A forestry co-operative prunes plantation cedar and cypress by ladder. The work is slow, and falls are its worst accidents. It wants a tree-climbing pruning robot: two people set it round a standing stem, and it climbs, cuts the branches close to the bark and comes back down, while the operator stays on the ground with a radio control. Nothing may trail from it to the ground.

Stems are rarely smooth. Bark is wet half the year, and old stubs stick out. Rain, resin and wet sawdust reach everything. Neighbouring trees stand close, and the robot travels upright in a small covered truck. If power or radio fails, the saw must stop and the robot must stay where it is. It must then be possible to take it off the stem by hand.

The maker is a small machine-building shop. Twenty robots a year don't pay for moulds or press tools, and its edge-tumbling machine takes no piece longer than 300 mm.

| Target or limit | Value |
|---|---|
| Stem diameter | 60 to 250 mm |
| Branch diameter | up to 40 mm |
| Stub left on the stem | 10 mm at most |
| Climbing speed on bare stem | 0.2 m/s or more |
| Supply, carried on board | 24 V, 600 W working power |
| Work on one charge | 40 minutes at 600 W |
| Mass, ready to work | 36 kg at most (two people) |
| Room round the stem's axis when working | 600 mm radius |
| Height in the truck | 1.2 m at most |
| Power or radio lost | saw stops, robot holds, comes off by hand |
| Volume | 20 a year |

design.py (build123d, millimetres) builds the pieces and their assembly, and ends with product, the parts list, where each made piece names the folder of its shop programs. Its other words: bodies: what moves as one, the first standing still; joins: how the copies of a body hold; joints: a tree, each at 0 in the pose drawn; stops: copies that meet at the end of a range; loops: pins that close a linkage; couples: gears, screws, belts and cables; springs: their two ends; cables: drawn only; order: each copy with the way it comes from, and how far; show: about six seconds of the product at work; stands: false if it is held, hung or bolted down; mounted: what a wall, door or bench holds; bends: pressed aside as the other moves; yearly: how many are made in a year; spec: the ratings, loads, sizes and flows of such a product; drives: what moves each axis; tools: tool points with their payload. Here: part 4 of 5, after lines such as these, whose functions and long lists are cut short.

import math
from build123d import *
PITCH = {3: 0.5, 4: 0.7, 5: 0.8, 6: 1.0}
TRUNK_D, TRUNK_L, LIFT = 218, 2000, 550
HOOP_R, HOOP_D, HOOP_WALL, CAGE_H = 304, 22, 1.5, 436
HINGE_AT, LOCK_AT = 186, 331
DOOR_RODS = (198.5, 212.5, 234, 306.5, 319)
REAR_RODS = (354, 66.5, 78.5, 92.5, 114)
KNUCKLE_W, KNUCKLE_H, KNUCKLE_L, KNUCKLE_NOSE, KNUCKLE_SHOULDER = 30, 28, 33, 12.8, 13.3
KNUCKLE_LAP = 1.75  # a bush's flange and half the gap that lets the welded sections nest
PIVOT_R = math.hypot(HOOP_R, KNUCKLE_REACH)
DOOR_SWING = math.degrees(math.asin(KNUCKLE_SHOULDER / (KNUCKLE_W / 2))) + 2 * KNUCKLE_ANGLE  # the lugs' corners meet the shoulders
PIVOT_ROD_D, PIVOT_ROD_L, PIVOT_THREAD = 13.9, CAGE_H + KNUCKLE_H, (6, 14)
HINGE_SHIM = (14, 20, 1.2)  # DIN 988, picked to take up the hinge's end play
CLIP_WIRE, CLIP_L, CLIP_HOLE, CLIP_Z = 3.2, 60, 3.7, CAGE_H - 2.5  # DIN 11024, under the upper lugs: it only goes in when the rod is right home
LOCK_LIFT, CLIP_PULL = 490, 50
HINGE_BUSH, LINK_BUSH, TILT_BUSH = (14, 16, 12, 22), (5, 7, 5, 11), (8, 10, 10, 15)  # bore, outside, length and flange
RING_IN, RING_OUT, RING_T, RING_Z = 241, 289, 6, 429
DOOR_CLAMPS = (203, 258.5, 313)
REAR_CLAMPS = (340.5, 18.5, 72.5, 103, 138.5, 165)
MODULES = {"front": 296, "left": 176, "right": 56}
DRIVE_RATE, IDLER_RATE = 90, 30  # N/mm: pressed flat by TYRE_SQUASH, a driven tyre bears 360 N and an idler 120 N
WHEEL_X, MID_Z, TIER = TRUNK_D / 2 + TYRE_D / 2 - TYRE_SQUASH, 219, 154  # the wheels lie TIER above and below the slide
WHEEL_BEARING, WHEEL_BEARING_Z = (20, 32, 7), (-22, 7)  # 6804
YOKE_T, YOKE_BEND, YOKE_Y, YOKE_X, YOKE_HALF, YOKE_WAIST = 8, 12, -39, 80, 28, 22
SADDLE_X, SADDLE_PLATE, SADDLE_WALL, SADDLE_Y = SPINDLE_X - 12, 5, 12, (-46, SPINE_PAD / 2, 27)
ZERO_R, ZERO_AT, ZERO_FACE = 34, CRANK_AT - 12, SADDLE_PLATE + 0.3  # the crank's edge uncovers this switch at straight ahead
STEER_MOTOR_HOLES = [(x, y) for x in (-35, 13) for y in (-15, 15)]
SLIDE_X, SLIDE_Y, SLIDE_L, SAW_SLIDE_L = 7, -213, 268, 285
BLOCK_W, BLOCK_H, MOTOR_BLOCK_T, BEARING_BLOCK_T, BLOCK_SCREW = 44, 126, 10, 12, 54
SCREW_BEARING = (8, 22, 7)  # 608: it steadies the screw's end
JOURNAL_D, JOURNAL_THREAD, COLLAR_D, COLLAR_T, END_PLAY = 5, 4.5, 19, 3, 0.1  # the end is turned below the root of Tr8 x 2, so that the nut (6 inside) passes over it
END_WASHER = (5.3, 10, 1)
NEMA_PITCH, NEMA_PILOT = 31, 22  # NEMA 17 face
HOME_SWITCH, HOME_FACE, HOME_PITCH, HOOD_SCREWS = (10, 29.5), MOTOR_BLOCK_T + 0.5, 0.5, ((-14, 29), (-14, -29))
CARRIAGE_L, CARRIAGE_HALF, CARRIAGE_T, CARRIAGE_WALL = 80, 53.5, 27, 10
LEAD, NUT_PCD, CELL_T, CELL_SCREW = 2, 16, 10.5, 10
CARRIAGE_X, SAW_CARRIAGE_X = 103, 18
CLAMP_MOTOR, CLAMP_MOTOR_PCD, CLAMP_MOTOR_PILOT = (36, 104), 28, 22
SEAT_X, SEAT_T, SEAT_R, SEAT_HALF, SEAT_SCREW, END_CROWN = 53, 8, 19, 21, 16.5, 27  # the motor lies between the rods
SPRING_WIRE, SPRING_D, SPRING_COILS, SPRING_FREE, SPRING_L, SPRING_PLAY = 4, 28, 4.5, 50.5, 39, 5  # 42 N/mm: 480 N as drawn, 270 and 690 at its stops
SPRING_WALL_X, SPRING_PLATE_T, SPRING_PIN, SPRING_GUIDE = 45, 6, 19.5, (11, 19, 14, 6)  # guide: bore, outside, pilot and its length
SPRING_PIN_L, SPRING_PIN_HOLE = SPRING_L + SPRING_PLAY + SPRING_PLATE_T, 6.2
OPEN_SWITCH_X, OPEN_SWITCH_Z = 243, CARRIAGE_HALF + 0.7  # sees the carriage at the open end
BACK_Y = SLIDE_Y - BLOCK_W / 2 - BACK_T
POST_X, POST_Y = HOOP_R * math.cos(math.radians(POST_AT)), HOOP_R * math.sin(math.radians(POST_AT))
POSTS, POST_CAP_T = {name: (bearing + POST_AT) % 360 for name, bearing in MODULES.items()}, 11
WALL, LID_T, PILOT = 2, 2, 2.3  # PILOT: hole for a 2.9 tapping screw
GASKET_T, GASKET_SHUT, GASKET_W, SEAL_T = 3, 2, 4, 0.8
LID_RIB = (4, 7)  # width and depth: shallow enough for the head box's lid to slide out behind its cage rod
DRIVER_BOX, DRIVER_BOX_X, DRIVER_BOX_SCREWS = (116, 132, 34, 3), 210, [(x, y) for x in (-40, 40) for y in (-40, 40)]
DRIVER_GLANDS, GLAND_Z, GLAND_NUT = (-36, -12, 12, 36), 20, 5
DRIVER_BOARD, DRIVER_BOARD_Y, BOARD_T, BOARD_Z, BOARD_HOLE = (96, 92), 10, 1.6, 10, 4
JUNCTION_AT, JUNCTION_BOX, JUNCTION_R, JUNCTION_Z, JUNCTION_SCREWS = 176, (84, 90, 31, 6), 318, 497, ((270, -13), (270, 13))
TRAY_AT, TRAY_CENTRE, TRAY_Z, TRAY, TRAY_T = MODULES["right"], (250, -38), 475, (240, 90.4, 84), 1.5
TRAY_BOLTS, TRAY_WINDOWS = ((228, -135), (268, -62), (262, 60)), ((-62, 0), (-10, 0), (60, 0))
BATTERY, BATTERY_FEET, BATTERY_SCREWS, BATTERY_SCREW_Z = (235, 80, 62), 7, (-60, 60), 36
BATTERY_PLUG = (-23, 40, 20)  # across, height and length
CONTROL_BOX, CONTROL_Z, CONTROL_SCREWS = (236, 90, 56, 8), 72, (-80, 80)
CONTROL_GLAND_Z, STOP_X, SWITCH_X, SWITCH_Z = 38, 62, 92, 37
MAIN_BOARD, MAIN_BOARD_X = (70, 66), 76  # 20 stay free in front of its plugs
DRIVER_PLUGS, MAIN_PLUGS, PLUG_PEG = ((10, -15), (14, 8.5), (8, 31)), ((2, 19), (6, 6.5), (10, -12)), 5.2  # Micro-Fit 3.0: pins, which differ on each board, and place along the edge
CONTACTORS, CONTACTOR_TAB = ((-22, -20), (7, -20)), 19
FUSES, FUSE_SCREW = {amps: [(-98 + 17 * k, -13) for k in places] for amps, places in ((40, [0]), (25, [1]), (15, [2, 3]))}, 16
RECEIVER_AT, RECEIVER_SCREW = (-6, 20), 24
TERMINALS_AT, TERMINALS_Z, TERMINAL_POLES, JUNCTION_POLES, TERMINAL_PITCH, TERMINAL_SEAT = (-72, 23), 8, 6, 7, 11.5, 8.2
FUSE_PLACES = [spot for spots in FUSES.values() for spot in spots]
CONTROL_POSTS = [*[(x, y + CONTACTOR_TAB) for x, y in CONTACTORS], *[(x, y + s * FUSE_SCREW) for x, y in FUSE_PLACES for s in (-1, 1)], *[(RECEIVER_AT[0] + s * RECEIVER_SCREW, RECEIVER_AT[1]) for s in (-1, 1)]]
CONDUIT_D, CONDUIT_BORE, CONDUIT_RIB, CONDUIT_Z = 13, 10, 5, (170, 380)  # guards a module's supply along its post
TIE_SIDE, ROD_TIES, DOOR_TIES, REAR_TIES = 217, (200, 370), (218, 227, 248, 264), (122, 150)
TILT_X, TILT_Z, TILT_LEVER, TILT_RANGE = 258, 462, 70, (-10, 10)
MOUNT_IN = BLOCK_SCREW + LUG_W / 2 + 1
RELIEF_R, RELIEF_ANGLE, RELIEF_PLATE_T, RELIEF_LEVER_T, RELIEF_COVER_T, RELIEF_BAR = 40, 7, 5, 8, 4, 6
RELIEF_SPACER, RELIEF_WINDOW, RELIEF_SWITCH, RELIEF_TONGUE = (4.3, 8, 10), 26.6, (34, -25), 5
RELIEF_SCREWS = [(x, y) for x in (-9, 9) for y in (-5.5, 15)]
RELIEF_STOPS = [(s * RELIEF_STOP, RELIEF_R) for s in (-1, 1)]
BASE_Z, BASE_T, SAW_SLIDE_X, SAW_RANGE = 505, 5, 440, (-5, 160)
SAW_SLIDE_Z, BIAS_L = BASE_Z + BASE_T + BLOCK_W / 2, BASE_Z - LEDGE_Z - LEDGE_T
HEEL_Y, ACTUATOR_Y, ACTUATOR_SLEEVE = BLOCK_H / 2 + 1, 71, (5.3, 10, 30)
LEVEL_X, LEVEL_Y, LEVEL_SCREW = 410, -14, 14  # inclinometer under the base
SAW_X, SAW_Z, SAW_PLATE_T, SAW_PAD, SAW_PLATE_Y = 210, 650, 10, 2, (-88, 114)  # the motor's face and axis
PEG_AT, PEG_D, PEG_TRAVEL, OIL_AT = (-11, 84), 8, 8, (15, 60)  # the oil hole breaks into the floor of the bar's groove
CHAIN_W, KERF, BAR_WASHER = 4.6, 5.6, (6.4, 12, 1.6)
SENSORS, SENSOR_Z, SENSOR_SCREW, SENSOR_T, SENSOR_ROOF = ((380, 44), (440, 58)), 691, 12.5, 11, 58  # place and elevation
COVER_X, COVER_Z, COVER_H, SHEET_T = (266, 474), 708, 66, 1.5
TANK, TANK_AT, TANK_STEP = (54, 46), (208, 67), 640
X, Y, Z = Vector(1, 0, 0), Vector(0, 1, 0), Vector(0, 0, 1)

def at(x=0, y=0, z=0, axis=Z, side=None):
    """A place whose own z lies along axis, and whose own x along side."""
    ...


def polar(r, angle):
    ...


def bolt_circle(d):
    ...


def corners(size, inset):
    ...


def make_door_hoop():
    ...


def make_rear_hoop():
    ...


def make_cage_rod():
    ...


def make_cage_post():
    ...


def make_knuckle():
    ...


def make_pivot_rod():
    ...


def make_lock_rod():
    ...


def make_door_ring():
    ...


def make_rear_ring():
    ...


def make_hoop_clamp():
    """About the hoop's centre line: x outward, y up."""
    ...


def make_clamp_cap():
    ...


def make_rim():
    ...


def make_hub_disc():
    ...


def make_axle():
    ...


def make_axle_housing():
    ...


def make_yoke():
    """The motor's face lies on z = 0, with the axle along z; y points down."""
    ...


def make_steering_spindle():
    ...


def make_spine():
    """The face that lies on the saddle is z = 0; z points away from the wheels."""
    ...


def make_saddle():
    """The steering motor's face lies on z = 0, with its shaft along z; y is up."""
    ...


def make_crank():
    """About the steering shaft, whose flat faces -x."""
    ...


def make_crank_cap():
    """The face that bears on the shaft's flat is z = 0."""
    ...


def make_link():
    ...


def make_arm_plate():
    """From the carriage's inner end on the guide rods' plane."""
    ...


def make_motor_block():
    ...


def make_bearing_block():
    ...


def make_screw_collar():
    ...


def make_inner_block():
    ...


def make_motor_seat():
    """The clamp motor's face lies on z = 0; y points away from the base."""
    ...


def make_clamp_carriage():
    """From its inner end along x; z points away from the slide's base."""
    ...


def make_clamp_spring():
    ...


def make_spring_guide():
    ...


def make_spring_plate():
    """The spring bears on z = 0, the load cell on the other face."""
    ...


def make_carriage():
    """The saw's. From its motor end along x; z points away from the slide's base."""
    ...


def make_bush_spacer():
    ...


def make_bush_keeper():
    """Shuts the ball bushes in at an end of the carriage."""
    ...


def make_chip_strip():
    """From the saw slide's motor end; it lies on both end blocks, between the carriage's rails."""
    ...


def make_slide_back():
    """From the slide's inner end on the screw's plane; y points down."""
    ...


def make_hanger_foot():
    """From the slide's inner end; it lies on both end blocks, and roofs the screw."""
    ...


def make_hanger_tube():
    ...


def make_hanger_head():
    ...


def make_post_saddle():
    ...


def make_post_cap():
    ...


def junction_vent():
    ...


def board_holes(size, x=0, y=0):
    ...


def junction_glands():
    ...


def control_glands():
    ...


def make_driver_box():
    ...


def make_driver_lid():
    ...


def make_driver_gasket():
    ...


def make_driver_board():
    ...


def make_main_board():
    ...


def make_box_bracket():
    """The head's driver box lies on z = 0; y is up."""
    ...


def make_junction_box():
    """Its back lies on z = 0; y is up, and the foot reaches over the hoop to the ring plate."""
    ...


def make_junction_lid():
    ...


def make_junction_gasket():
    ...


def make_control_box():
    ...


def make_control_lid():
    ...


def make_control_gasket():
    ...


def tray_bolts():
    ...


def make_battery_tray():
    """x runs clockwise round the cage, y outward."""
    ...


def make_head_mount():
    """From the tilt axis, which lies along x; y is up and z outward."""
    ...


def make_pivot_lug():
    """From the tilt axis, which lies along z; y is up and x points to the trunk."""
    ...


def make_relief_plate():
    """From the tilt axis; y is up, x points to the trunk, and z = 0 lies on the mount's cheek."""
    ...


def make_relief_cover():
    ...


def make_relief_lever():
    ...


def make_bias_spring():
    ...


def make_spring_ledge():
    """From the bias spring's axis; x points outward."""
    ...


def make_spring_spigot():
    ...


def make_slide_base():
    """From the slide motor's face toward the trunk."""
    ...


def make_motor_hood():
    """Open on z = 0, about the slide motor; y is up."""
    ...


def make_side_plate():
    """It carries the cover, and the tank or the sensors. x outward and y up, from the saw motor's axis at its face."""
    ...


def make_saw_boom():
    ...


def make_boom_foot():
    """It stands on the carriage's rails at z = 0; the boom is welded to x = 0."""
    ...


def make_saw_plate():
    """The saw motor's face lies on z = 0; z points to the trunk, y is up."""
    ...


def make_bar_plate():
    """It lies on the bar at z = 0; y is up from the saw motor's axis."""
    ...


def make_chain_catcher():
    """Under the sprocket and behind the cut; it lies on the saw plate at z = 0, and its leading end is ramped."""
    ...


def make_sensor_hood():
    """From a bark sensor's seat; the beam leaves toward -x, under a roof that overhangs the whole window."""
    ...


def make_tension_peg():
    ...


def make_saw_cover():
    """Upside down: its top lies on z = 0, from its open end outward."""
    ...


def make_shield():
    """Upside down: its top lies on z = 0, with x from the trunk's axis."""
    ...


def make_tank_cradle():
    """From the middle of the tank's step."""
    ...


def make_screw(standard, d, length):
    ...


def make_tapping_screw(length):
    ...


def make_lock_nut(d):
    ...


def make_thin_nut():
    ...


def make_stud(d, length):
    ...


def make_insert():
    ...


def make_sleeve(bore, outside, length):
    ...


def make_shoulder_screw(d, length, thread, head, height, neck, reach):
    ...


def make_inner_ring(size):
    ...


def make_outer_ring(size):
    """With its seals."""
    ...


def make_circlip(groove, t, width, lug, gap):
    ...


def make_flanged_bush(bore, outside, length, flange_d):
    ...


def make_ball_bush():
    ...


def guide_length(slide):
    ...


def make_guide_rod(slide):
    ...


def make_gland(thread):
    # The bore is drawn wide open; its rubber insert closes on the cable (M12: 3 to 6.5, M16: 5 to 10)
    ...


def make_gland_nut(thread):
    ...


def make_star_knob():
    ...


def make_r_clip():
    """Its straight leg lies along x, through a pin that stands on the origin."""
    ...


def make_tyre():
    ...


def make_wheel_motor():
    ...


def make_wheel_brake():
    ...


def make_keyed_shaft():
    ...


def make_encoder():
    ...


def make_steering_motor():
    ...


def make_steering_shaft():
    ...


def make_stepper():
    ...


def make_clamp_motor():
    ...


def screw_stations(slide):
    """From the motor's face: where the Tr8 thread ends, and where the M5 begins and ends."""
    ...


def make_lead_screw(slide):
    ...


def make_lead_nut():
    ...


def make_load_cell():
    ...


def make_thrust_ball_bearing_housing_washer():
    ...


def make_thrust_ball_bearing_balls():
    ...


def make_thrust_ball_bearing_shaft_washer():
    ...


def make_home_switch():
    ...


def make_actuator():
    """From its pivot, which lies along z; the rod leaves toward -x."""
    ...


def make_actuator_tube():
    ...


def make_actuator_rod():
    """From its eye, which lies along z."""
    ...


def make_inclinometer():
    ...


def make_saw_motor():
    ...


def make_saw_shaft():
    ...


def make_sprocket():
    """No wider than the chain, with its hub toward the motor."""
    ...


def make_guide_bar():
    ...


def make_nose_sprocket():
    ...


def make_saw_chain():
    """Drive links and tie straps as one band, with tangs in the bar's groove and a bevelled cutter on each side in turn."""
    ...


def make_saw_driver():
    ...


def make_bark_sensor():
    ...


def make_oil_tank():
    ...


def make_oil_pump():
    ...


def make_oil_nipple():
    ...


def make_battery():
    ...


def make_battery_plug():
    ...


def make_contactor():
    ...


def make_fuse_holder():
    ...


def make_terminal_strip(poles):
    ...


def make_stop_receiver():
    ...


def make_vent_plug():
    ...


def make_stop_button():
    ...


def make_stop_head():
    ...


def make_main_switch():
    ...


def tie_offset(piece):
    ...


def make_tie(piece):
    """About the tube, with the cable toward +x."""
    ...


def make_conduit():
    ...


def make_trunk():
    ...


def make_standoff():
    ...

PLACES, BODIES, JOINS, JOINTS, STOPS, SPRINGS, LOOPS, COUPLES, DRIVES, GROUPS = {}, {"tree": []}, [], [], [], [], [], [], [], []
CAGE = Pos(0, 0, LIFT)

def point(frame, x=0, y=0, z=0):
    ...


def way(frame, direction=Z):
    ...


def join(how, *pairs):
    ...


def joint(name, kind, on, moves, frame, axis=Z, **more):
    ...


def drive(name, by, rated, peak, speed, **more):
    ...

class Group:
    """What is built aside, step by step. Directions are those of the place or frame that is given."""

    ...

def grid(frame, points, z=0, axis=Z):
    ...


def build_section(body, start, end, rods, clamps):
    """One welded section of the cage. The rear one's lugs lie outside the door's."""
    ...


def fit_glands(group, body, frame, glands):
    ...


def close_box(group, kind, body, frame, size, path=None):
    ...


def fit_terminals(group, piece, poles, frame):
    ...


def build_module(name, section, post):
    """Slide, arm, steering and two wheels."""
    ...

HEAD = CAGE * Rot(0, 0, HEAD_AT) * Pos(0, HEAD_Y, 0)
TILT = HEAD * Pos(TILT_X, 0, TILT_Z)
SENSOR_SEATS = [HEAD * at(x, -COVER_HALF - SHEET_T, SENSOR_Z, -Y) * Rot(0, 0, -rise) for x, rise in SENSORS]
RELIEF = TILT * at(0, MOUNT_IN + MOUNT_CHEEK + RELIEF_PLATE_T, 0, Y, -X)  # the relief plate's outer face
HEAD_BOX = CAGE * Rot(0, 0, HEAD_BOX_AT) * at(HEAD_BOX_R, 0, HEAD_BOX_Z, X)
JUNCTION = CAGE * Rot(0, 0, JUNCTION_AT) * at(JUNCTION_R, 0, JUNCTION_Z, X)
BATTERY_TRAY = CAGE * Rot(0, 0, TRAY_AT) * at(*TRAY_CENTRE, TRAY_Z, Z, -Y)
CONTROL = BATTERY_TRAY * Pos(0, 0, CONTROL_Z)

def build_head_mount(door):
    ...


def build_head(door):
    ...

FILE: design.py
def build_tilt_drive(door):
    """The actuator, and the sprung lever that it pushes on."""
    fixed, moving, lever = Group("relief plate"), Group("tilt drive"), "relief lever"
    fixed.put("Relief plate", "door", RELIEF * Pos(0, 0, -RELIEF_PLATE_T))
    fixed.put("Home switch", "door", RELIEF * Pos(*polar(*RELIEF_SWITCH), 0.5), -Z, 40)
    fixed.put("Thin nut M5x0.5", "door", RELIEF * at(*polar(*RELIEF_SWITCH), -RELIEF_PLATE_T, -Z), Z, 30)
    door.take(fixed, RELIEF, path=[Z * 24, Y * 20, Z * 200])
    door.several("Countersunk screw M4x12", "door", grid(RELIEF, RELIEF_SCREWS), Z, 20)

    side, coil = RELIEF * Pos(0, 0, 1), RELIEF * at(-SPRING_L / 2, RELIEF_R, RELIEF_SPACER[2] / 2, X)
    heel, eye = HEAD * at(SAW_SLIDE_X - MOTOR_BLOCK_T / 2, HEEL_Y, SAW_SLIDE_Z, Y), TILT * at(0, ACTUATOR_Y, TILT_LEVER, Y)
    arm = moving.put("Relief lever", lever, side)
    join("press", (moving.put("Tilt bush", lever, side * at(axis=-Z), Z, 30), arm))
    spring = moving.put("Clamp spring", lever, coil, Y, 40)  # squeezed in a vice and pushed into the window
    actuator = moving.unit([("Tilt actuator", "tilt actuator", heel), ("Actuator rod", "actuator rod", eye), ("Actuator tube", "tilt actuator", heel)], -Z)
    moving.put("Shoulder screw 6x12", lever, side * at(0, TILT_LEVER, 0, -Z))
    door.take(moving, RELIEF, path=[Z * 10, Y * 20, Z * 200])
    door.put("Shoulder screw 8x30", "slide base", TILT * at(0, MOUNT_IN - 1, 0, Y))
    door.put("Actuator sleeve", "slide base", heel * Pos(0, 0, -1))
    door.put("Actuator washer", "slide base", heel * Pos(0, 0, ACTUATOR_SLEEVE[2] - 1))
    door.put("Cap screw M5x40", "slide base", heel * Pos(0, 0, ACTUATOR_SLEEVE[2] + 0.2))
    stops = door.several("Relief spacer", "door", grid(RELIEF, RELIEF_STOPS))
    door.put("Relief cover", "door", RELIEF * Pos(0, 0, RELIEF_SPACER[2]))
    door.several("Cap screw M4x20", "door", grid(RELIEF, RELIEF_STOPS, RELIEF_SPACER[2] + RELIEF_COVER_T))

    joint("tilt relief", "hinge", "door", lever, RELIEF, range=[-RELIEF_ANGLE, RELIEF_ANGLE], holds_by="load")
    STOPS.extend({"joint": "tilt relief", "at": s * RELIEF_ANGLE, "between": [stop, arm]} for s, stop in zip((1, -1), stops))
    SPRINGS.append({"copy": spring, "from": ["door", point(coil)], "to": [lever, point(coil, z=SPRING_L)], "window": True})
    joint("saw tilt", "hinge", lever, "slide base", TILT, Y, range=list(TILT_RANGE))
    joint("actuator pivot", "hinge", "slide base", "tilt actuator", heel)
    joint("actuator stroke", "slide", "tilt actuator", "actuator rod", eye, -X, range=[-14, 14])
    LOOPS.append({"between": ["actuator rod", lever], "at": point(eye), "axis": way(eye)})
    drive("saw tilt", actuator[:2], 21, 28, 8, brake=True)


def build_supply(rear):
    box = Group("junction box")
    box.put("Junction box", "rear", JUNCTION)
    fit_glands(box, "rear", JUNCTION, junction_glands())
    box.put("Vent plug", "rear", JUNCTION * junction_vent(), Z, 20)
    fit_terminals(box, "Junction strip", JUNCTION_POLES, JUNCTION * Rot(0, 0, 90))
    close_box(box, "Junction", "rear", JUNCTION, JUNCTION_BOX)
    rear.take(box, CAGE)
    rear.several("Cap screw M4x30", "rear", grid(CAGE * Rot(0, 0, JUNCTION_AT), JUNCTION_SCREWS, CAGE_H + HOOP_D / 2 + 12))

    ring = CAGE * Rot(0, 0, TRAY_AT)
    rear.several("Standoff", "rear", grid(ring, TRAY_BOLTS, RING_Z + RING_T))
    rear.several("Button screw M5x16", "rear", grid(ring, TRAY_BOLTS, RING_Z, -Z), Z, 20)
    rear.put("Battery tray", "rear", BATTERY_TRAY)
    rear.several("Button screw M5x10", "rear", grid(BATTERY_TRAY, tray_bolts(), TRAY_T), Z, 110)
    box = Group("controller")
    box.put("Control box", "rear", CONTROL)
    box.put("Main board", "rear", CONTROL * Pos(MAIN_BOARD_X, 0, BOARD_Z), Z, 80)
    box.several("Tapping screw 2.9x9.5", "rear", grid(CONTROL, board_holes(MAIN_BOARD, x=MAIN_BOARD_X), BOARD_Z + BOARD_T), Z, 80)
    fit_glands(box, "rear", CONTROL, control_glands())
    for piece, spots in (("Contactor", CONTACTORS), ("Stop receiver", [RECEIVER_AT]), *[(f"Fuse holder {amps} A", spots) for amps, spots in FUSES.items()]):
        box.several(piece, "rear", grid(CONTROL, spots, BOARD_Z), Z, 80)
    fit_terminals(box, "Terminal strip", TERMINAL_POLES, CONTROL * Pos(*TERMINALS_AT, 0))
    box.several("Tapping screw 2.9x9.5", "rear", grid(CONTROL, CONTROL_POSTS, BOARD_Z + 2), Z, 80)
    stop, switch = (CONTROL * at(x, CONTROL_BOX[1] / 2, SWITCH_Z, Y) for x in (STOP_X, SWITCH_X))
    box.unit([("Stop button", "rear", stop), ("Stop button head", "rear", stop)])
    box.put("Stop button nut", "rear", stop * Pos(0, 0, -WALL - 4), path=[Z * -32, Y * -60])
    box.put("Main switch", "rear", switch)
    box.put("Switch nut", "rear", switch * Pos(0, 0, -WALL - 3), path=[Z * -24, Y * -60])
    close_box(box, "Control", "rear", CONTROL, CONTROL_BOX)
    rear.take(box, CONTROL)
    for s in (-1, 1):
        rear.several("Tapping screw 2.9x9.5", "rear", [CONTROL * at(x, s * (TRAY[1] / 2 + TRAY_T), 4, Y * s) for x in CONTROL_SCREWS], Z, 30)
    rear.unit([("Battery", "rear", BATTERY_TRAY * Pos(0, 0, TRAY_T)), ("Battery plug", "rear", BATTERY_TRAY * at(-BATTERY[0] / 2, *BATTERY_PLUG[:2], -X))], X, 280)
    rear.several("Button screw M5x10", "rear", [BATTERY_TRAY * at(x, TRAY[1] / 2 + TRAY_T, BATTERY_SCREW_Z, Y) for x in BATTERY_SCREWS], Z, 30)


def build_robot():
    robot = Group("robot")
    rear, rear_rods, rear_knuckles = build_section("rear", LOCK_AT, HINGE_AT, REAR_RODS, REAR_CLAMPS)
    door, door_rods, door_knuckles = build_section("door", HINGE_AT, LOCK_AT, DOOR_RODS, DOOR_CLAMPS)
    build_head_mount(door)
    tyres = {name: build_module(name, section, rods[POSTS[name]]) for name, section, rods in (("front", door, door_rods), ("left", rear, rear_rods), ("right", rear, rear_rods))}
    build_head(door)
    build_tilt_drive(door)
    close_box(door, "Driver", "door", HEAD_BOX, DRIVER_BOX, [Z * (LID_RIB[1] - 1), Y * -158, Z * -24, Y * -300])  # once the head is wired
    build_supply(rear)
    robot.take(rear, CAGE)
    robot.take(door, CAGE * Rot(0, 0, (HINGE_AT + LOCK_AT) / 2), X, 600)
    hinge, lock = (CAGE * Pos(*polar(PIVOT_R, a), -KNUCKLE_H / 2) for a in (HINGE_AT, LOCK_AT))
    for z, inward in ((0, Z), (CAGE_H, -Z)):
        robot.put("Hinge shim", "rear", CAGE * Rot(0, 0, HINGE_AT) * at(PIVOT_R, 0, z, inward) * Pos(0, 0, 1 - KNUCKLE_LAP), X, 40)
    robot.put("Pivot rod", "rear", hinge, -Z, 480)
    for end in (hinge * at(axis=-Z), hinge * Pos(0, 0, PIVOT_ROD_L)):
        robot.put("Large washer", "rear", end, Z, 20)
        robot.put("Button screw M6x12", "rear", end * Pos(0, 0, 2), Z, 20)
    pin = Group("lock rod")
    lock_rod = lock * Rot(0, 0, LOCK_AT)
    pin.put("Lock rod", "lock", lock_rod)
    pin.put("Large washer", "lock", lock * Pos(0, 0, PIVOT_ROD_L))
    pin.put("Lock knob", "lock", lock * Pos(0, 0, PIVOT_ROD_L + 2))
    robot.take(pin, CAGE, Z, LOCK_LIFT)
    clip = lock_rod * Pos(0, 0, CLIP_Z)
    robot.put("R-clip", "lock clip", clip, -X, CLIP_PULL)
    robot.put("Trunk", "tree", Location(), -Z, TRUNK_L)
    JOINTS[:0] = [
        {"name": "climb", "type": "turn-slide", "on": "tree", "moves": "rear", "at": point(CAGE, z=MID_Z), "axis": [0, 0, 1], "range": {"slide": [-200, 300], "turn": [-360, 0]}, "comes_out": True, "holds_by": [tyres["left"][0], "Trunk-1"]},
        {"name": "lock", "type": "slide", "on": "rear", "moves": "lock", "at": point(lock), "axis": [0, 0, 1], "range": [0, LOCK_LIFT], "after": {"lock clip": CLIP_PULL}, "comes_out": True, "holds_by": "hand"},
        {"name": "lock clip", "type": "slide", "on": "lock", "moves": "lock clip", "at": point(clip), "axis": way(clip, -X), "range": [0, CLIP_PULL], "comes_out": True},
        {"name": "door", "type": "hinge", "on": "rear", "moves": "door", "at": point(hinge), "axis": [0, 0, -1], "range": [0, round(DOOR_SWING, 1)], "after": {"lock clip": CLIP_PULL, "lock": LOCK_LIFT}, "holds_by": "hand"},
    ]
    STOPS.append({"joint": "door", "at": round(DOOR_SWING, 1), "between": [rear_knuckles[1], door_knuckles[0]]})
    return GROUPS + robot.steps


ORDER = build_robot()


# ---------------------------------------------------------------- wiring
# Rails: the battery gives 25.2 V (29.4 full), 40 A, through its plug and the 40 A fuse.
#   Logic, 0.7 A: fuse, main switch, the main board's 3 A fuse, and a core of its own to every board and sensor. It stays on through a stop, so that no axis loses its count.
#     Each board makes its own 5 V, the main board 3.3 V too.
#   Drives: fuse, two contactors in series, branch fuses. Each coil is fed through its own contact of the stop button and of the radio stop receiver (the operator on the ground
#     holds its transmitter), and both drop when the main board's watchdog gets no pulse. The first contactor charges the drives through 47 ohms before the second closes;
#     the main board reads the voltage behind each, and won't start with a welded contact.
#   Branches: saw 25 A (2.5 mm2, draws 20 A); front module and head 15 A; both rear modules 15 A (1.5 mm2; a module draws 9 A at most, and has 10 A on its board).
#   Brakes, 0.9 A: a core of their own from the logic fuse, through the stop button, the radio stop receiver and a relay on the main board that drops with the second contactor's coil.
#     It meets the drives' rail nowhere, so any stop, and the watchdog, sets all three brakes without a processor, even while the wheel motors feed that rail on the way down.
#   The trunk cable takes the first two branches, the return (4 mm2), the logic and brake cores and the RS-485 pair to the junction box's strip of seven poles; the control box's strip has six.
#   Each board has an SM712 array on the pair, between its plug and its transceiver.
# No two plugs of a board are alike. On the driver boards and the head board, by gland: 1 Nano-Fit of 8 poles; 2, 3 and 4 Micro-Fit of 10, 14 and 8.
# Driver board of a module, by gland:
#   1 clamp motor (DRV8871, held to 1.4 A by its resistor), its encoder and the switch at the open end; 2 wheel motor (MOSFET bridge with shunt, 4.2 A peak), its brake (0.3 A, released by current) and encoder;
#   3 steering motor (DRV8871, 1.8 A peak), its encoder and zero switch, load cell (HX711) and idler encoder; 4 drives, logic, brakes and bus.
# Head board, by gland:
#   1 slide stepper (DRV8825, 1.2 A, with its fault line), home switch, and the relief's switch, which holds that driver in reset while the lever is off its centre;
#   2 tilt actuator (DRV8871) with its potentiometer, and inclinometer (0 to 10 V, divided);
#   3 the saw driver's speed input and its current, speed and fault outputs, oil pump, both bark sensors (0 to 10 V, divided) and load cell (HX711); 4 drives, logic and bus.
# The saw driver feeds the saw motor's three phases (20 A) and reads its Hall sensors. The wheels slow down as its current rises, and back off at a fault.

CABLES = []


def cable(d, *runs, finish="black rubber"):
    """Each run is a body, a frame and points in it; a point may end in its direction."""
    spots = [(body, Vector(point(frame, *p[:3])), Vector(way(frame, p[3])) if p[3:] else None) for body, frame, *points in runs for p in points]
    through = []
    for k, (body, spot, heading) in enumerate(spots):
        legs = [(b[1] - a[1]).normalized() for a, b in zip(spots[max(k - 1, 0):], spots[max(k, 1):k + 2])]
        through.append([body, [round(v, 1) for v in spot], [round(v, 3) for v in (heading or sum(legs, Vector())).normalized()]])
    CABLES.append({"d": d, "finish": finish, "through": through})


def back(run):
    """The same run from its other end."""
    body, frame, *points = run
    return body, frame, *[(*p[:3], -p[3]) if p[3:] else p for p in reversed(points)]


def round_cage(body, *points):
    """Points as radius, bearing and height."""
    return body, CAGE, *[(*polar(r, angle), *rest) for r, angle, *rest in points]


def along(bearing):
    return Vector(*polar(1, bearing + 90))


def from_driver(body, box, gland):
    x, wall = DRIVER_GLANDS[gland - 1], -DRIVER_BOX[1] / 2
    return body, box, (x, DRIVER_BOARD_Y - DRIVER_BOARD[1] / 2 + 1, BOARD_Z + 5), (x, wall + 9, GLAND_Z, -Y), (x, wall - 23, GLAND_Z, -Y)


def out_of(box, glands, k, *inside):
    place, thread = glands[k]
    outward = Vector(way(place))
    return "rear", box, *inside, (*point(place, z=-9), outward), (*point(place, z=14 + 0.75 * thread), outward)


def wire_module(name, base, supply):
    frame, carriage = CAGE * Rot(0, 0, MODULES[name]), f"{name} carriage"
    box, cap = frame * at(DRIVER_BOX_X, BACK_Y, MID_Z, -Y), (WHEEL_X + SADDLE_X - 16.5, -106)
    tail, switch, cell = SLIDE_X + SEAT_X - CLAMP_MOTOR[1] + 7, SLIDE_X + OPEN_SWITCH_X, SLIDE_X + CARRIAGE_X + SPRING_WALL_X + CARRIAGE_WALL + SPRING_L + SPRING_PLATE_T + CELL_T / 2
    beside, zero = polar(tie_offset("Rod tie"), TIE_SIDE), polar(ZERO_R, ZERO_AT)
    cable(5, from_driver(base, box, 1), (base, frame, (163, -280, 112), (132, -290, 116), (80, -246, 122), (10, -220, 138), (tail + 6, SLIDE_Y, 168), (tail, SLIDE_Y, MID_Z - 16, Z)))
    cable(2.5, (base, frame, (tail, SLIDE_Y, MID_Z + 16, Z), (tail + 12, SLIDE_Y, 272), (20, -222, 298), (155, -234, 296), (switch - 28, -224, 312), (switch, SLIDE_Y, MID_Z + OPEN_SWITCH_Z + 25, -Z)))
    cable(6, from_driver(base, box, 2), (base, frame, (205, -238, 110, Y), (212, -194, 140), (211, -163, 120), (196, -180, 72), (172, -184, 2), (170, -150, -24)),
          (f"{name} lower yoke", frame, (184, -87, 8), (192, -73, 43)), finish="#cfcabc plastic")
    cable(6, from_driver(base, box, 3), (base, frame, (238, -244, 106), (268, -205, 112)), (carriage, frame, (290, -168, 180), (266, -142, 216), (*cap, MID_Z, Y)))
    cable(2.5, (f"{name} nut", frame, (cell, SLIDE_Y + 9.2, MID_Z + 9.2)), (carriage, frame, (cell - 7, SLIDE_Y + 16, MID_Z + 15), (cell - 22, SLIDE_Y + 24, MID_Z + 12), (205, -156, 218), (cap[0] - 8, cap[1], MID_Z - 5, Y)))
    cable(2.5, (carriage, frame, (WHEEL_X + SADDLE_X + ZERO_FACE - 25, zero[0], MID_Z + zero[1], -X), (219, 8, 192), (222, -50, 194), (226, -112, 204), (cap[0] - 11, cap[1], MID_Z, Y)))
    cable(3, (f"{name} upper yoke", frame, (WHEEL_X, YOKE_Y - 59, MID_Z + TIER, -Y), (190, -123, 356)), (carriage, frame, (216, -138, 262, -Z), (222, -130, 234), (cap[0] - 4, cap[1], MID_Z + 8, Y)))
    cable(6, *supply, (base, frame, *[(POST_X + beside[0], POST_Y + beside[1], z, -Z) for z in (CONDUIT_Z[1], sum(CONDUIT_Z) / 2, CONDUIT_Z[0])], (146, -298, 114), (196, -294, 88), (236, -270, 96)), back(from_driver(base, box, 4)))


def wire_head():
    risers = []
    for gland, (low, angle) in enumerate(((128, 198.2), (114, 196.5), (100, 194.8)), 1):  # under the box and up through the ring plate's slot
        risers.append((from_driver("door", HEAD_BOX, gland), round_cage("door", (276, 198.9 + 1.4 * gland, low), (279, angle - 1.5, 170, Z), (277, angle - 1, 340, Z), (272, angle, 432, Z))))
    plug = (SAW_SLIDE_X + 42.6, 0, SAW_SLIDE_Z - 19)
    cable(4, *risers[0], ("slide base", HEAD, (292, -96, 470), (380, -68, 490), (440, -60, 484), (468, -22, 468), (477, 0, 493, Z), (*plug, Z)))
    cable(2.5, ("slide base", HEAD, (plug[0], 5, plug[2], -Z), (486, 11, 502), (491, 16, 514), (491, 21, 532), (478, HOME_SWITCH[1], SAW_SLIDE_Z + HOME_SWITCH[0], -X), (SAW_SLIDE_X - HOME_FACE + 25, HOME_SWITCH[1], SAW_SLIDE_Z + HOME_SWITCH[0], -X)))
    (lower, upper), lead = SENSOR_SEATS, SENSOR_T / 2
    cable(6, *risers[2], ("slide base", HEAD, (280, -104, 492), (335, -84, 540)), ("saw", HEAD, (376, -62, 604), (401, -46, 654, Z)), ("saw", lower, (4, 0, lead, -X)))
    cable(5, *risers[1], ("slide base", HEAD, (266, -108, 466), (304, -86, 484), (324, -BLOCK_SCREW, 487, Y), (326, BLOCK_SCREW, 487, Y), (352, 78, 488, X), (406, 78, 490, X), (430, 78, SAW_SLIDE_Z - 18, Z)))
    cable(2.5, ("door", RELIEF, (*polar(*RELIEF_SWITCH), -24.5, -Z)), ("door", HEAD, (238, 10, 446), (239, -66, 448), (247, -98, 452), (256, -113, 446)))
    cable(2.5, ("slide base", HEAD, (420, 72, SAW_SLIDE_Z - 18, -Z), (416, 54, 486, -Y), (LEVEL_X, LEVEL_Y + 33, 490, -Y)))
    cable(2.5, ("saw", lower, (4, 7, lead, X)), ("saw", HEAD, (436, -43, 662, X)), ("saw", upper, (4, 0, lead, -X)))
    cable(2.5, ("saw", lower, (4, -10, lead, X)), ("saw", HEAD, (378, -43, 658), (340, -40, 630), (286, -4, 613), (260, 44, 612), (TANK_AT[0] + 24, TANK_AT[1] - 6, TANK_STEP - 40, -X)))
    cable(2.5, ("saw", lower, (4, -6, lead, X)), ("saw", HEAD, (390, -44, 648, -Z), (394, -32, 634, Y), (400, -14, COVER_Z - SHEET_T - 22, Z)))
    cable(2.5, ("saw", HEAD, (406, 0, SAW_SLIDE_Z + 13), (390, -8, SAW_SLIDE_Z + 17.5), (342, -12, SAW_SLIDE_Z + 17.5), (326, -36, SAW_SLIDE_Z + 19), (340, -54, 578), (376, -62, 604)))
    cable(8, ("saw", HEAD, (385, 0, 695, -X), (SAW_X + 76, 0, SAW_Z + 12, -X)))
    cable(5, ("saw", HEAD, (TANK_AT[0] + 24, TANK_AT[1] + 8, TANK_STEP - 40, X), (260, 66, 610), (280, 40, 632), (304, 6, 640), (308, -20, 664), (286, -21, 688), (258, -18, 696), (SAW_X + 10, -OIL_AT[0], SAW_Z + OIL_AT[1], -X)), finish="clear")  # oil hose
    glands = junction_glands()
    cable(10, out_of(JUNCTION, glands, 2, (10, 17, 12.5)), ("slide base", HEAD, (320, -146, 488), (356, -116, 476), (388, -78, 516)), ("saw", HEAD, (440, -56, 600), (440, -8, 640), (440, 0, COVER_Z - SHEET_T - 22, Z)))
    cable(6, out_of(JUNCTION, glands, 1, (10, -5.75, 12.5)), round_cage("door", (334, 193, 448), (302, 192, 370), (300, 192, 160), (292, 199, 96), (280, 212, 92)), back(from_driver("door", HEAD_BOX, 4)))


def wire_supply():
    glands, (tx, ty), (rx, ry), ((ax, cy), (bx, _)) = control_glands(), TERMINALS_AT, RECEIVER_AT, CONTACTORS
    (main, fy), (saw, _), (door, _), (rear, _) = FUSE_PLACES
    tied, under = HOOP_R + tie_offset("Trunk cable tie"), polar(tie_offset("Hoop tie"), -45)
    cable(9.5, ("rear", BATTERY_TRAY, (-BATTERY[0] / 2 - BATTERY_PLUG[2], *BATTERY_PLUG[:2], -X), (-178, BATTERY_PLUG[0], 75, Z)), back(out_of(CONTROL, glands, 0, (main, fy - 8, 36.5))))
    cable(9.5, out_of(CONTROL, glands, 1, (saw - 4, fy + 10, 36.5)), round_cage("rear", (304, 100, 540), (320, 110, 462), (tied, REAR_TIES[0], CAGE_H, along(REAR_TIES[0])), (333, 138, 438), (tied, REAR_TIES[1], CAGE_H, along(REAR_TIES[1]))), back(out_of(JUNCTION, junction_glands(), 3, (-10, 0, 13))))
    red, inside, edge = {"finish": "red plastic"}, CONTROL * Pos(0, 0, BOARD_Z), MAIN_BOARD_X - MAIN_BOARD[0] / 2 + 1
    (supply, bus, stop), tabs = [(edge, y, 3) for _, y in MAIN_PLUGS], SWITCH_Z - BOARD_Z
    poles = [(tx + (k - 2.5) * TERMINAL_PITCH, ty - 10.5, 2.5) for k in range(TERMINAL_POLES)]
    cable(4, ("rear", inside, (main + 4, fy, 22), (main + 22, cy, 34), (ax - 7.6, cy, 37)), **red)
    cable(4, ("rear", inside, (ax + 7.6, cy, 37), (bx - 7.6, cy, 37)), **red)
    cable(4, ("rear", inside, (bx + 7.6, cy, 37), (bx + 12, -8, 38), (ax, -2, 38), (rear + 4, -6, 33), (rear - 4, fy, 25), (door, fy, 25), (saw, fy, 22, -Z)), **red)
    cable(3, ("rear", inside, (door, fy + 8, 22), (door - 8, fy + 10, 28), (saw - 4, fy + 10, 26.5)), **red)
    cable(3, ("rear", inside, (rear, fy + 12, 16), (rear + 2, 6, 9), poles[5]), **red)
    cable(4, ("rear", inside, (main, fy - 4, 26.5), (main - 2, 4, 22), poles[0]))  # the battery's minus core
    cable(5, ("rear", inside, (saw - 4, fy + 10, 26.5), (saw - 5, 6, 15), poles[1]))  # the trunk cable's return, logic core and pair
    cable(2, ("rear", inside, (main + 4, fy + 6, 22), (door, 8, 36), (30, 4, 37), (SWITCH_X - 8, 8, 28), (SWITCH_X - 2, 21, tabs, Y)), **red)
    cable(2, ("rear", inside, (SWITCH_X + 2, 21, tabs, -Y), (SWITCH_X - 6, 6, 20), (44, 9, 16), (29, 16, 10), (*supply, X)), **red)
    cable(3, ("rear", inside, (*bus, -X), (27, 6, 12), (ax, 4, 20), (rear - 8, 8, 12), poles[3]))
    cable(3, ("rear", inside, (*stop, -X), (29, -8, 16), (46, 4, 24), (STOP_X - 3.5, 13, tabs)))
    cable(3, ("rear", inside, (STOP_X + 3.5, 13, tabs), (50, 7, 31), (28, 16, 24), (rx + 20, ry, 14, -X)))
    cable(3, ("rear", inside, (rx + 20, ry - 8, 14, X), (28, 0, 12), (edge, stop[1] + 4, 3, X)))
    cable(2, ("rear", inside, (rx - 20, ry - 8, 12, -X), (rear + 6, 9, 12), poles[4]))
    for x in (ax, bx):  # each coil's pair, and the lead that reads its contact
        cable(3, ("rear", inside, (x + 8, cy + 14, 14, Y), (x + 16, -1, 10), (29, -7, 7), (edge, stop[1] - 3, 3, X)))
    wire_module("left", "rear", (out_of(CONTROL, glands, 2, (tx, ty + 10.5, 13), (tx - 14, ty + 12, 30)), round_cage("rear", (318, 91, 578), (342, 99, 535), (338, 106, 450))))
    wire_module("right", "rear", (out_of(CONTROL, glands, 3, (tx + 23, ty + 10.5, 13), (tx + 27, ty + 15, 24), (tx + 34, ty + 8, 36), (10, 8, 44), (70, 0, 42)), round_cage("rear", (314, 9, 566), (330, 0, 500), (328, 352, 440))))
    wire_module("front", "door", (out_of(JUNCTION, junction_glands(), 0, (10, -17, 12.5)), round_cage("door", (348, 193, 428), (320, 204, 406), *[(HOOP_R + under[0], a, CAGE_H + under[1], along(a)) for a in DOOR_TIES[:2]])))


wire_head()
wire_supply()


def copies(piece, shape):
    return [place * shape for place in PLACES[piece]]


if __name__ == "__main__":
    assembly = Compound(children=[
        *copies("Rear hoop", make_rear_hoop()),  # Rear hoop
        *copies("Knuckle", make_knuckle()),  # Knuckle
        *copies("Cage post", make_cage_post()),  # Cage post
        *copies("Cage rod", make_cage_rod()),  # Cage rod
        *copies("Hinge bush", make_flanged_bush(*HINGE_BUSH)),  # Hinge bush
        *copies("Hoop clamp", make_hoop_clamp()),  # Hoop clamp
        *copies("Clamp cap", make_clamp_cap()),  # Clamp cap
        *copies("Rear ring", make_rear_ring()),  # Rear ring
        *copies("Trunk cable tie", make_tie("Trunk cable tie")),  # Trunk cable tie
        *copies("Door hoop", make_door_hoop()),  # Door hoop
        *copies("Door ring", make_door_ring()),  # Door ring
        *copies("Hoop tie", make_tie("Hoop tie")),  # Hoop tie
        *copies("Head mount", make_head_mount()),  # Head mount
        *copies("Tilt bush", make_flanged_bush(*TILT_BUSH)),  # Tilt bush
        *copies("Spring ledge", make_spring_ledge()),  # Spring ledge
        *copies("Spring spigot", make_spring_spigot()),  # Spring spigot
        *copies("Bias spring", make_bias_spring()),  # Bias spring
        *copies("Relief plate", make_relief_plate()),  # Relief plate
        *copies("Relief lever", make_relief_lever()),  # Relief lever
        *copies("Relief spacer", make_sleeve(*RELIEF_SPACER)),  # Relief spacer
        *copies("Relief cover", make_relief_cover()),  # Relief cover
        *copies("Driver box", make_driver_box()),  # Driver box
        *copies("Sealing washer M4", make_sleeve(4.3, 9, SEAL_T)),  # Sealing washer M4
        *copies("Box bracket", make_box_bracket()),  # Box bracket
        *copies("Insert M4x4", make_insert()),  # Insert M4x4
        *copies("Driver board", make_driver_board()),  # Driver board
        *copies("Head board", make_driver_board()),  # Head board
        *copies("Vent plug", make_vent_plug()),  # Vent plug
        *copies("Driver gasket", make_driver_gasket()),  # Driver gasket
        *copies("Driver lid", make_driver_lid()),  # Driver lid
        *copies("Carriage", make_carriage()),  # Carriage
        *copies("Clamp carriage", make_clamp_carriage()),  # Clamp carriage
        *copies("Circlip 22", make_circlip(21, 1.2, 2.8, 4.2, 3.6)),  # Circlip 22
        *copies("Spring guide", make_spring_guide()),  # Spring guide
        *copies("Clamp spring", make_clamp_spring()),  # Clamp spring
        *copies("Spring plate", make_spring_plate()),  # Spring plate
        *copies("Bush spacer", make_bush_spacer()),  # Bush spacer
        *copies("Ball bush", make_ball_bush()),  # Ball bush
        *copies("Load cell", make_load_cell()),  # Load cell
        *copies("Lead nut short", make_lead_nut()),  # Lead nut short
        *copies("Bush keeper", make_bush_keeper()),  # Bush keeper
        *copies("Motor block", make_motor_block()),  # Motor block

        *copies("Inner block", make_inner_block()),  # Inner block
        *copies("Motor seat", make_motor_seat()),  # Motor seat
        *copies("Clamp motor", make_clamp_motor()),  # Clamp motor
        *copies("Home switch", make_home_switch()),  # Home switch
        *copies("Lead screw short", make_lead_screw(SLIDE_L - SEAT_X)),  # Lead screw short
        *copies("Guide rod short", make_guide_rod(SLIDE_L)),  # Guide rod short
        *copies("Screw collar", make_screw_collar()),  # Screw collar
        *copies("Thrust shaft washer", make_thrust_ball_bearing_shaft_washer()),  # Thrust shaft washer
        *copies("Thrust balls", make_thrust_ball_bearing_balls()),  # Thrust balls
        *copies("Thrust housing washer", make_thrust_ball_bearing_housing_washer()),  # Thrust housing washer
        *copies("Bearing block", make_bearing_block()),  # Bearing block
        *copies("Bearing 608 outer ring", make_outer_ring(SCREW_BEARING)),  # Bearing 608 outer ring
        *copies("Bearing 608 inner ring", make_inner_ring(SCREW_BEARING)),  # Bearing 608 inner ring
        *copies("Slide back", make_slide_back()),  # Slide back
        *copies("Saddle", make_saddle()),  # Saddle
        *copies("Steering motor", make_steering_motor()),  # Steering motor
        *copies("Steering shaft", make_steering_shaft()),  # Steering shaft
        *copies("Crank", make_crank()),  # Crank
        *copies("Crank cap", make_crank_cap()),  # Crank cap
        *copies("Spine", make_spine()),  # Spine
        *copies("Yoke", make_yoke()),  # Yoke
        *copies("Steering spindle", make_steering_spindle()),  # Steering spindle
        *copies("Axle housing", make_axle_housing()),  # Axle housing
        *copies("Bearing 6804 outer ring", make_outer_ring(WHEEL_BEARING)),  # Bearing 6804 outer ring
        *copies("Bearing 6804 inner ring", make_inner_ring(WHEEL_BEARING)),  # Bearing 6804 inner ring
        *copies("Axle", make_axle()),  # Axle
        *copies("Circlip 20", make_circlip(19, 1.2, 2.6, 4, 3.8)),  # Circlip 20
        *copies("Wheel motor", make_wheel_motor()),  # Wheel motor
        *copies("Wheel brake", make_wheel_brake()),  # Wheel brake
        *copies("Wheel motor shaft", make_keyed_shaft()),  # Wheel motor shaft
        *copies("Idler encoder", make_encoder()),  # Idler encoder
        *copies("Encoder shaft", make_keyed_shaft()),  # Encoder shaft
        *copies("Link", make_link()),  # Link
        *copies("Link bush", make_flanged_bush(*LINK_BUSH)),  # Link bush
        *copies("Arm plate", make_arm_plate()),  # Arm plate
        *copies("Hanger foot", make_hanger_foot()),  # Hanger foot
        *copies("Hanger tube", make_hanger_tube()),  # Hanger tube
        *copies("Hanger head", make_hanger_head()),  # Hanger head
        *copies("Post saddle", make_post_saddle()),  # Post saddle
        *copies("Post cap", make_post_cap()),  # Post cap
        *copies("Rod tie", make_tie("Rod tie")),  # Rod tie
        *copies("Conduit", make_conduit()),  # Conduit
        *copies("Rim", make_rim()),  # Rim
        *copies("Drive tyre", make_tyre()),  # Drive tyre
        *copies("Hub disc", make_hub_disc()),  # Hub disc
        *copies("Idler tyre", make_tyre()),  # Idler tyre
        *copies("Lead nut long", make_lead_nut()),  # Lead nut long
        *copies("Stepper long", make_stepper()),  # Stepper long
        *copies("Lead screw long", make_lead_screw(SAW_SLIDE_L)),  # Lead screw long
        *copies("Guide rod long", make_guide_rod(SAW_SLIDE_L)),  # Guide rod long
        *copies("Motor hood", make_motor_hood()),  # Motor hood
        *copies("Chip strip", make_chip_strip()),  # Chip strip
        *copies("Slide base", make_slide_base()),  # Slide base
        *copies("Pivot lug", make_pivot_lug()),  # Pivot lug
        *copies("Inclinometer", make_inclinometer()),  # Inclinometer
        *copies("Saw plate", make_saw_plate()),  # Saw plate
        *copies("Saw boom", make_saw_boom()),  # Saw boom
        *copies("Boom foot", make_boom_foot()),  # Boom foot
        *copies("Bar plate", make_bar_plate()),  # Bar plate
        *copies("Saw motor", make_saw_motor()),  # Saw motor
        *copies("Saw motor shaft", make_saw_shaft()),  # Saw motor shaft
        *copies("Oil nipple", make_oil_nipple()),  # Oil nipple
        *copies("Tension peg", make_tension_peg()),  # Tension peg
        *copies("Sprocket", make_sprocket()),  # Sprocket
        *copies("Circlip 10", make_circlip(9.6, 1, 1.8, 3.3, 3.3)),  # Circlip 10
        *copies("Guide bar", make_guide_bar()),  # Guide bar
        *copies("Nose sprocket", make_nose_sprocket()),  # Nose sprocket
        *copies("Saw chain", make_saw_chain()),  # Saw chain
        *copies("Chain catcher", make_chain_catcher()),  # Chain catcher
        *copies("Sensor hood", make_sensor_hood()),  # Sensor hood
        *copies("Side plate", make_side_plate()),  # Side plate
        *copies("Bark sensor", make_bark_sensor()),  # Bark sensor
        *copies("Tank cradle", make_tank_cradle()),  # Tank cradle
        *copies("Oil tank", make_oil_tank()),  # Oil tank
        *copies("Oil pump", make_oil_pump()),  # Oil pump
        *copies("Saw cover", make_saw_cover()),  # Saw cover
        *copies("Shield", make_shield()),  # Shield
        *copies("Saw driver", make_saw_driver()),  # Saw driver
        *copies("Tilt actuator", make_actuator()),  # Tilt actuator
        *copies("Actuator rod", make_actuator_rod()),  # Actuator rod
        *copies("Actuator tube", make_actuator_tube()),  # Actuator tube
        *copies("Actuator sleeve", make_sleeve(*ACTUATOR_SLEEVE)),  # Actuator sleeve
        *copies("Actuator washer", make_sleeve(5.3, 15, 1.2)),  # Actuator washer
        *copies("Junction box", make_junction_box()),  # Junction box
        *copies("Terminal strip", make_terminal_strip(TERMINAL_POLES)),  # Terminal strip
        *copies("Junction strip", make_terminal_strip(JUNCTION_POLES)),  # Junction strip
        *copies("Junction gasket", make_junction_gasket()),  # Junction gasket
        *copies("Junction lid", make_junction_lid()),  # Junction lid
        *copies("Standoff", make_standoff()),  # Standoff
        *copies("Battery tray", make_battery_tray()),  # Battery tray
        *copies("Control box", make_control_box()),  # Control box
        *copies("Main board", make_main_board()),  # Main board
        *copies("Contactor", make_contactor()),  # Contactor
        *copies("Stop receiver", make_stop_receiver()),  # Stop receiver
        *copies("Fuse holder 40 A", make_fuse_holder()),  # Fuse holder 40 A
        *copies("Fuse holder 25 A", make_fuse_holder()),  # Fuse holder 25 A
        *copies("Fuse holder 15 A", make_fuse_holder()),  # Fuse holder 15 A
        *copies("Stop button", make_stop_button()),  # Stop button
        *copies("Stop button head", make_stop_head()),  # Stop button head
        *copies("Stop button nut", make_sleeve(16, 20, 4)),  # Stop button nut
        *copies("Main switch", make_main_switch()),  # Main switch
        *copies("Switch nut", make_sleeve(12, 17, 3)),  # Switch nut
        *copies("Control gasket", make_control_gasket()),  # Control gasket
        *copies("Control lid", make_control_lid()),  # Control lid
        *copies("Battery", make_battery()),  # Battery
        *copies("Battery plug", make_battery_plug()),  # Battery plug
        *copies("Pivot rod", make_pivot_rod()),  # Pivot rod
        *copies("Hinge shim", make_sleeve(*HINGE_SHIM)),  # Hinge shim
        *copies("Lock rod", make_lock_rod()),  # Lock rod
        *copies("R-clip", make_r_clip()),  # R-clip
        *copies("Large washer", make_sleeve(6.6, 22, 2)),  # Large washer
        *copies("Lock knob", make_star_knob()),  # Lock knob
        *copies("Trunk", make_trunk()),  # Trunk
        *copies("Cap screw M4x25", make_screw("ISO4762", 4, 25)),  # Cap screw M4x25
        *copies("Cap screw M4x16", make_screw("ISO4762", 4, 16)),  # Cap screw M4x16
        *copies("Countersunk screw M5x16", make_screw("ISO10642", 5, 16)),  # Countersunk screw M5x16
        *copies("Gland seal M12", make_sleeve(12.1, 15, SEAL_T)),  # Gland seal M12
        *copies("Gland M12", make_gland(12)),  # Gland M12
        *copies("Gland nut M12", make_gland_nut(12)),  # Gland nut M12
        *copies("Button screw M4x8", make_screw("ISO7380", 4, 8)),  # Button screw M4x8
        *copies("Tapping screw 2.9x9.5", make_tapping_screw(9.5)),  # Tapping screw 2.9x9.5
        *copies("Tapping screw 2.9x13", make_tapping_screw(13)),  # Tapping screw 2.9x13
        *copies("Cap screw M5x25", make_screw("ISO4762", 5, 25)),  # Cap screw M5x25
        *copies("Countersunk screw M3x16", make_screw("ISO10642", 3, 16)),  # Countersunk screw M3x16
        *copies("Countersunk screw M3x8", make_screw("ISO10642", 3, 8)),  # Countersunk screw M3x8
        *copies("Thin nut M5x0.5", make_thin_nut()),  # Thin nut M5x0.5
        *copies("Cap screw M3x10", make_screw("ISO4762", 3, 10)),  # Cap screw M3x10
        *copies("Countersunk screw M4x10", make_screw("ISO10642", 4, 10)),  # Countersunk screw M4x10
        *copies("Shoulder screw 5x6", make_shoulder_screw(5, 6, 4, 9, 4, 2, 8)),  # Shoulder screw 5x6
        *copies("Cap screw M5x12", make_screw("ISO4762", 5, 12)),  # Cap screw M5x12
        *copies("Cap screw M5x16", make_screw("ISO4762", 5, 16)),  # Cap screw M5x16
        *copies("Countersunk screw M5x12", make_screw("ISO10642", 5, 12)),  # Countersunk screw M5x12
        *copies("Countersunk screw M5x25", make_screw("ISO10642", 5, 25)),  # Countersunk screw M5x25
        *copies("Cap screw M4x20", make_screw("ISO4762", 4, 20)),  # Cap screw M4x20
        *copies("Button screw M5x16", make_screw("ISO7380", 5, 16)),  # Button screw M5x16
        *copies("Tapping screw 2.9x16", make_tapping_screw(16)),  # Tapping screw 2.9x16
        *copies("Cap screw M4x12", make_screw("ISO4762", 4, 12)),  # Cap screw M4x12
        *copies("Countersunk screw M4x16", make_screw("ISO10642", 4, 16)),  # Countersunk screw M4x16
        *copies("Cap screw M4x35", make_screw("ISO4762", 4, 35)),  # Cap screw M4x35
        *copies("Button screw M5x12", make_screw("ISO7380", 5, 12)),  # Button screw M5x12
        *copies("Button screw M4x10", make_screw("ISO7380", 4, 10)),  # Button screw M4x10
        *copies("Lock nut M4", make_lock_nut(4)),  # Lock nut M4
        *copies("Button screw M3x5", make_screw("ISO7380", 3, 5)),  # Button screw M3x5
        *copies("Shoulder screw 8x12", make_shoulder_screw(8, 12, 6, 13, 5.5, 2.6, 11)),  # Shoulder screw 8x12
        *copies("Shoulder screw 8x30", make_shoulder_screw(8, 30, 6, 13, 5.5, 2.6, 11)),  # Shoulder screw 8x30
        *copies("Cap screw M5x40", make_screw("ISO4762", 5, 40)),  # Cap screw M5x40
        *copies("Shoulder screw 6x12", make_shoulder_screw(6, 12, 5, 10, 4.5, 2.4, 9.5)),  # Shoulder screw 6x12
        *copies("Gland seal M16", make_sleeve(16.1, 19, SEAL_T)),  # Gland seal M16
        *copies("Gland M16", make_gland(16)),  # Gland M16
        *copies("Gland nut M16", make_gland_nut(16)),  # Gland nut M16
        *copies("Cap screw M4x30", make_screw("ISO4762", 4, 30)),  # Cap screw M4x30
        *copies("Button screw M5x10", make_screw("ISO7380", 5, 10)),  # Button screw M5x10
        *copies("Button screw M6x12", make_screw("ISO7380", 6, 12)),  # Button screw M6x12
        *copies("Cap screw M3x20", make_screw("ISO4762", 3, 20)),  # Cap screw M3x20
        *copies("Stud M6x30", make_stud(6, 30)),  # Stud M6x30
        *copies("Lock nut M6", make_lock_nut(6)),  # Lock nut M6
        *copies("Cap screw M6x30", make_screw("ISO4762", 6, 30)),  # Cap screw M6x30
        *copies("Button screw M3x6", make_screw("ISO7380", 3, 6)),  # Button screw M3x6
        *copies("Button screw M3x8", make_screw("ISO7380", 3, 8)),  # Button screw M3x8
        *copies("Countersunk screw M3x12", make_screw("ISO10642", 3, 12)),  # Countersunk screw M3x12
        *copies("Countersunk screw M4x12", make_screw("ISO10642", 4, 12)),  # Countersunk screw M4x12
        *copies("Shoulder screw 6x50", make_shoulder_screw(6, SPRING_PIN_L, 5, 10, 4.5, 2.4, 9.5)),  # Shoulder screw 6x50
        *copies("Washer M6", make_sleeve(*BAR_WASHER)),  # Washer M6
        *copies("Washer M5", make_sleeve(*END_WASHER)),  # Washer M5
        *copies("Thin nut M5", make_thin_nut()),  # Thin nut M5
    ])

# ---------------------------------------------------------------- the product

ALU, SHEET = "aluminium 6061-T6", "aluminium 5052-H32"
BLACK, BLUE, CREAM, PALE = "#26272a anodised", "#1f4796 plastic", "#dcd2a8 plastic", "#c9cfc2 plastic"
MADE = {
    (ALU, "polished aluminium"): ["Door hoop", "Rear hoop", "Cage rod", "Cage post", "Knuckle"],
    (ALU, BLACK): ["Door ring", "Rear ring", "Spine", "Side plate", "Saw plate", "Saw boom", "Boom foot", "Slide base", "Pivot lug", "Axle housing", "Link", "Hanger foot", "Hanger tube", "Hanger head"],
    (SHEET, BLACK): ["Yoke"],
    (ALU, "#1f4796 anodised"): ["Hoop clamp", "Clamp cap", "Head mount", "Spring ledge", "Relief plate", "Relief lever", "Relief cover", "Post saddle", "Post cap"],
    (ALU, "aluminium"): ["Pivot rod", "Lock rod", "Rim", "Hub disc", "Saddle", "Bush spacer", "Bush keeper", "Arm plate", "Motor block", "Inner block", "Motor seat", "Bearing block", "Carriage", "Clamp carriage", "Spring guide", "Spring plate", "Spring spigot"],
    ("aluminium 7075-T6", "aluminium"): ["Axle", "Steering spindle", "Crank", "Crank cap"],
    (SHEET, "aluminium"): ["Slide back", "Battery tray", "Saw cover", "Shield", "Chip strip"],
    ("spring steel", "zinc steel"): ["Clamp spring"],
    ("spring steel", "black paint"): ["Bias spring"],
    ("steel DC01", "zinc steel"): ["Bar plate"],
    ("stainless steel 303", "stainless steel"): ["Tension peg", "Screw collar"],
    ("PA12", BLUE): ["Box bracket", "Tank cradle"],
    ("PA12", "black plastic"): ["Chain catcher", "Sensor hood"],
    ("PA12", PALE): ["Driver box", "Driver lid", "Control box", "Control lid", "Motor hood"],
    ("PA12", CREAM): ["Junction box", "Junction lid"],
    ("foam", "black rubber"): ["Driver gasket", "Junction gasket", "Control gasket"],
    ("FR4", "green"): ["Driver board", "Head board", "Main board"],
}


def bought(name, material, finish, grams, threads=()):
    return {"bought": name, "material": material, "finish": finish, "grams": grams, **({"threads": list(threads)} if threads else {})}


def thread(male, d, start, end, pitch=None):
    return {"male": male, "d": d, "pitch": pitch or PITCH[d], "from": list(start), "to": list(end)}


def face_threads(d, points, depth):
    return [thread(False, d, (*p, 0), (*p, -depth)) for p in points]


def shoulder_screw(d, length, size, neck, reach, grams):
    return bought(f"shoulder screw {d} x {length}, M{size}, class 12.9, zinc flake coated", "alloy steel 42CrMo4", "zinc steel", grams, [thread(True, size, (0, 0, -neck), (0, 0, -reach))])


def slide_parts(size, motor, length, reach):
    """reach: from the motor's face to the slide's far end."""
    rod, (shoulder, neck, tip) = guide_length(length), screw_stations(reach)
    return {
        f"Lead screw {size}": bought(motor, "stainless steel 304", "stainless steel", round(reach / 3), [thread(True, 8, (0, 0, 3), (0, 0, shoulder), LEAD), thread(True, JOURNAL_D, (0, 0, neck), (0, 0, tip))]),
        f"Lead nut {size}": bought(motor, "brass", "brass", 14, [thread(False, 8, (0, 0, -10), (0, 0, 5), LEAD)]),
        f"Guide rod {size}": bought(f"guide shaft 12 h6 x {rod}, hardened to 60 HRC and hard chromed, both ends tapped M5", "hardened shaft steel", "ground steel", round(rod * 0.86), [thread(False, 5, (0, 0, 0), (0, 0, 13)), thread(False, 5, (0, 0, rod), (0, 0, rod - 13))]),
    }


SCREW_END = f"with flanged nut, and its end turned to {JOURNAL_D} h7 and threaded M{JOURNAL_D}"
STEPPER = f"lead screw stepper motor 17 x 48, 1.2 A, 0.42 N m, Tr8 x 2, {screw_stations(SAW_SLIDE_L)[2]:.0f} long, {SCREW_END}"
CLAMP_DRIVE = f"planetary gear motor 36 mm, 24 V 1.4 A, 200 rpm, 0.9 N m, with encoder and lead screw shaft Tr8 x 2, {screw_stations(SLIDE_L - SEAT_X)[2]:.0f} long, {SCREW_END}"
WHEEL_MOTOR = "planetary gear motor 48 mm, 24 V 60 W, 32 rpm, 12 N m, with spring brake and encoder"
STEERING_MOTOR = "worm gear motor 24 V 0.6 A, 7 rpm, 5 N m, 58 x 40, shaft 8 mm, with Hall encoder"
ENCODER = "magnetic rotary encoder 5 V, 1024 lines, flange 52, shaft 10, IP65"
ACTUATOR = "electric linear actuator 24 V 0.8 A, 300 N, 10 mm/s, stroke 30, with potentiometer"
SAW_MOTOR = "brushless motor 58 mm, 24 V 480 W, 6000 rpm, with Hall sensors"
BAR = "chain saw guide bar 12 inch, 1/4 inch pitch, 1.3 mm groove, with nose sprocket and a slotted tail"
THRUST = "thrust ball bearing 51100, 10 x 24 x 9"
OILER = "chain oil tank 150 ml with metering pump 24 V 3 W"
STOP = "latching mushroom stop switch for a 16 mm hole, 2 NC, 24 V 5 A, IP65"
PACK = "lithium-ion battery pack 25.2 V 20 Ah, 40 A, with protection board, thermistor, keyed locking plug and M5 lugs in its case"
BOUGHT = {
    "Trunk": {**bought(f"cedar trunk, {TRUNK_D} across", "cedar", "#5c4d3e paint", 27000), "prop": True},
    "Drive tyre": bought(f"ribbed tyre 150 x 56 with a firm foam insert, {DRIVE_RATE} N/mm", "rubber", "black rubber", 260),
    "Idler tyre": bought(f"ribbed tyre 150 x 56 with a softer foam insert, {IDLER_RATE} N/mm", "rubber", "black rubber", 190),
    "Wheel motor": bought(WHEEL_MOTOR, "steel", "black paint", 720),
    "Wheel brake": bought(WHEEL_MOTOR, "steel", "nickel", 170),
    "Wheel motor shaft": bought(WHEEL_MOTOR, "steel", "steel", 26),
    "Idler encoder": bought(ENCODER, "pbt", CREAM, 70),
    "Encoder shaft": bought(ENCODER, "stainless steel 304", "stainless steel", 26),
    "Steering motor": bought(STEERING_MOTOR, "zinc alloy", "dark grey paint", 400, face_threads(4, STEER_MOTOR_HOLES, 6)),
    "Steering shaft": bought(STEERING_MOTOR, "steel", "steel", 17),
    "Clamp motor": bought(CLAMP_DRIVE, "steel", "black paint", 380, face_threads(3, bolt_circle(CLAMP_MOTOR_PCD), 7)),
    "Stepper long": bought(STEPPER, "laminated steel", "black paint", 364, face_threads(3, corners((NEMA_PITCH, NEMA_PITCH), 0), 4.5)),
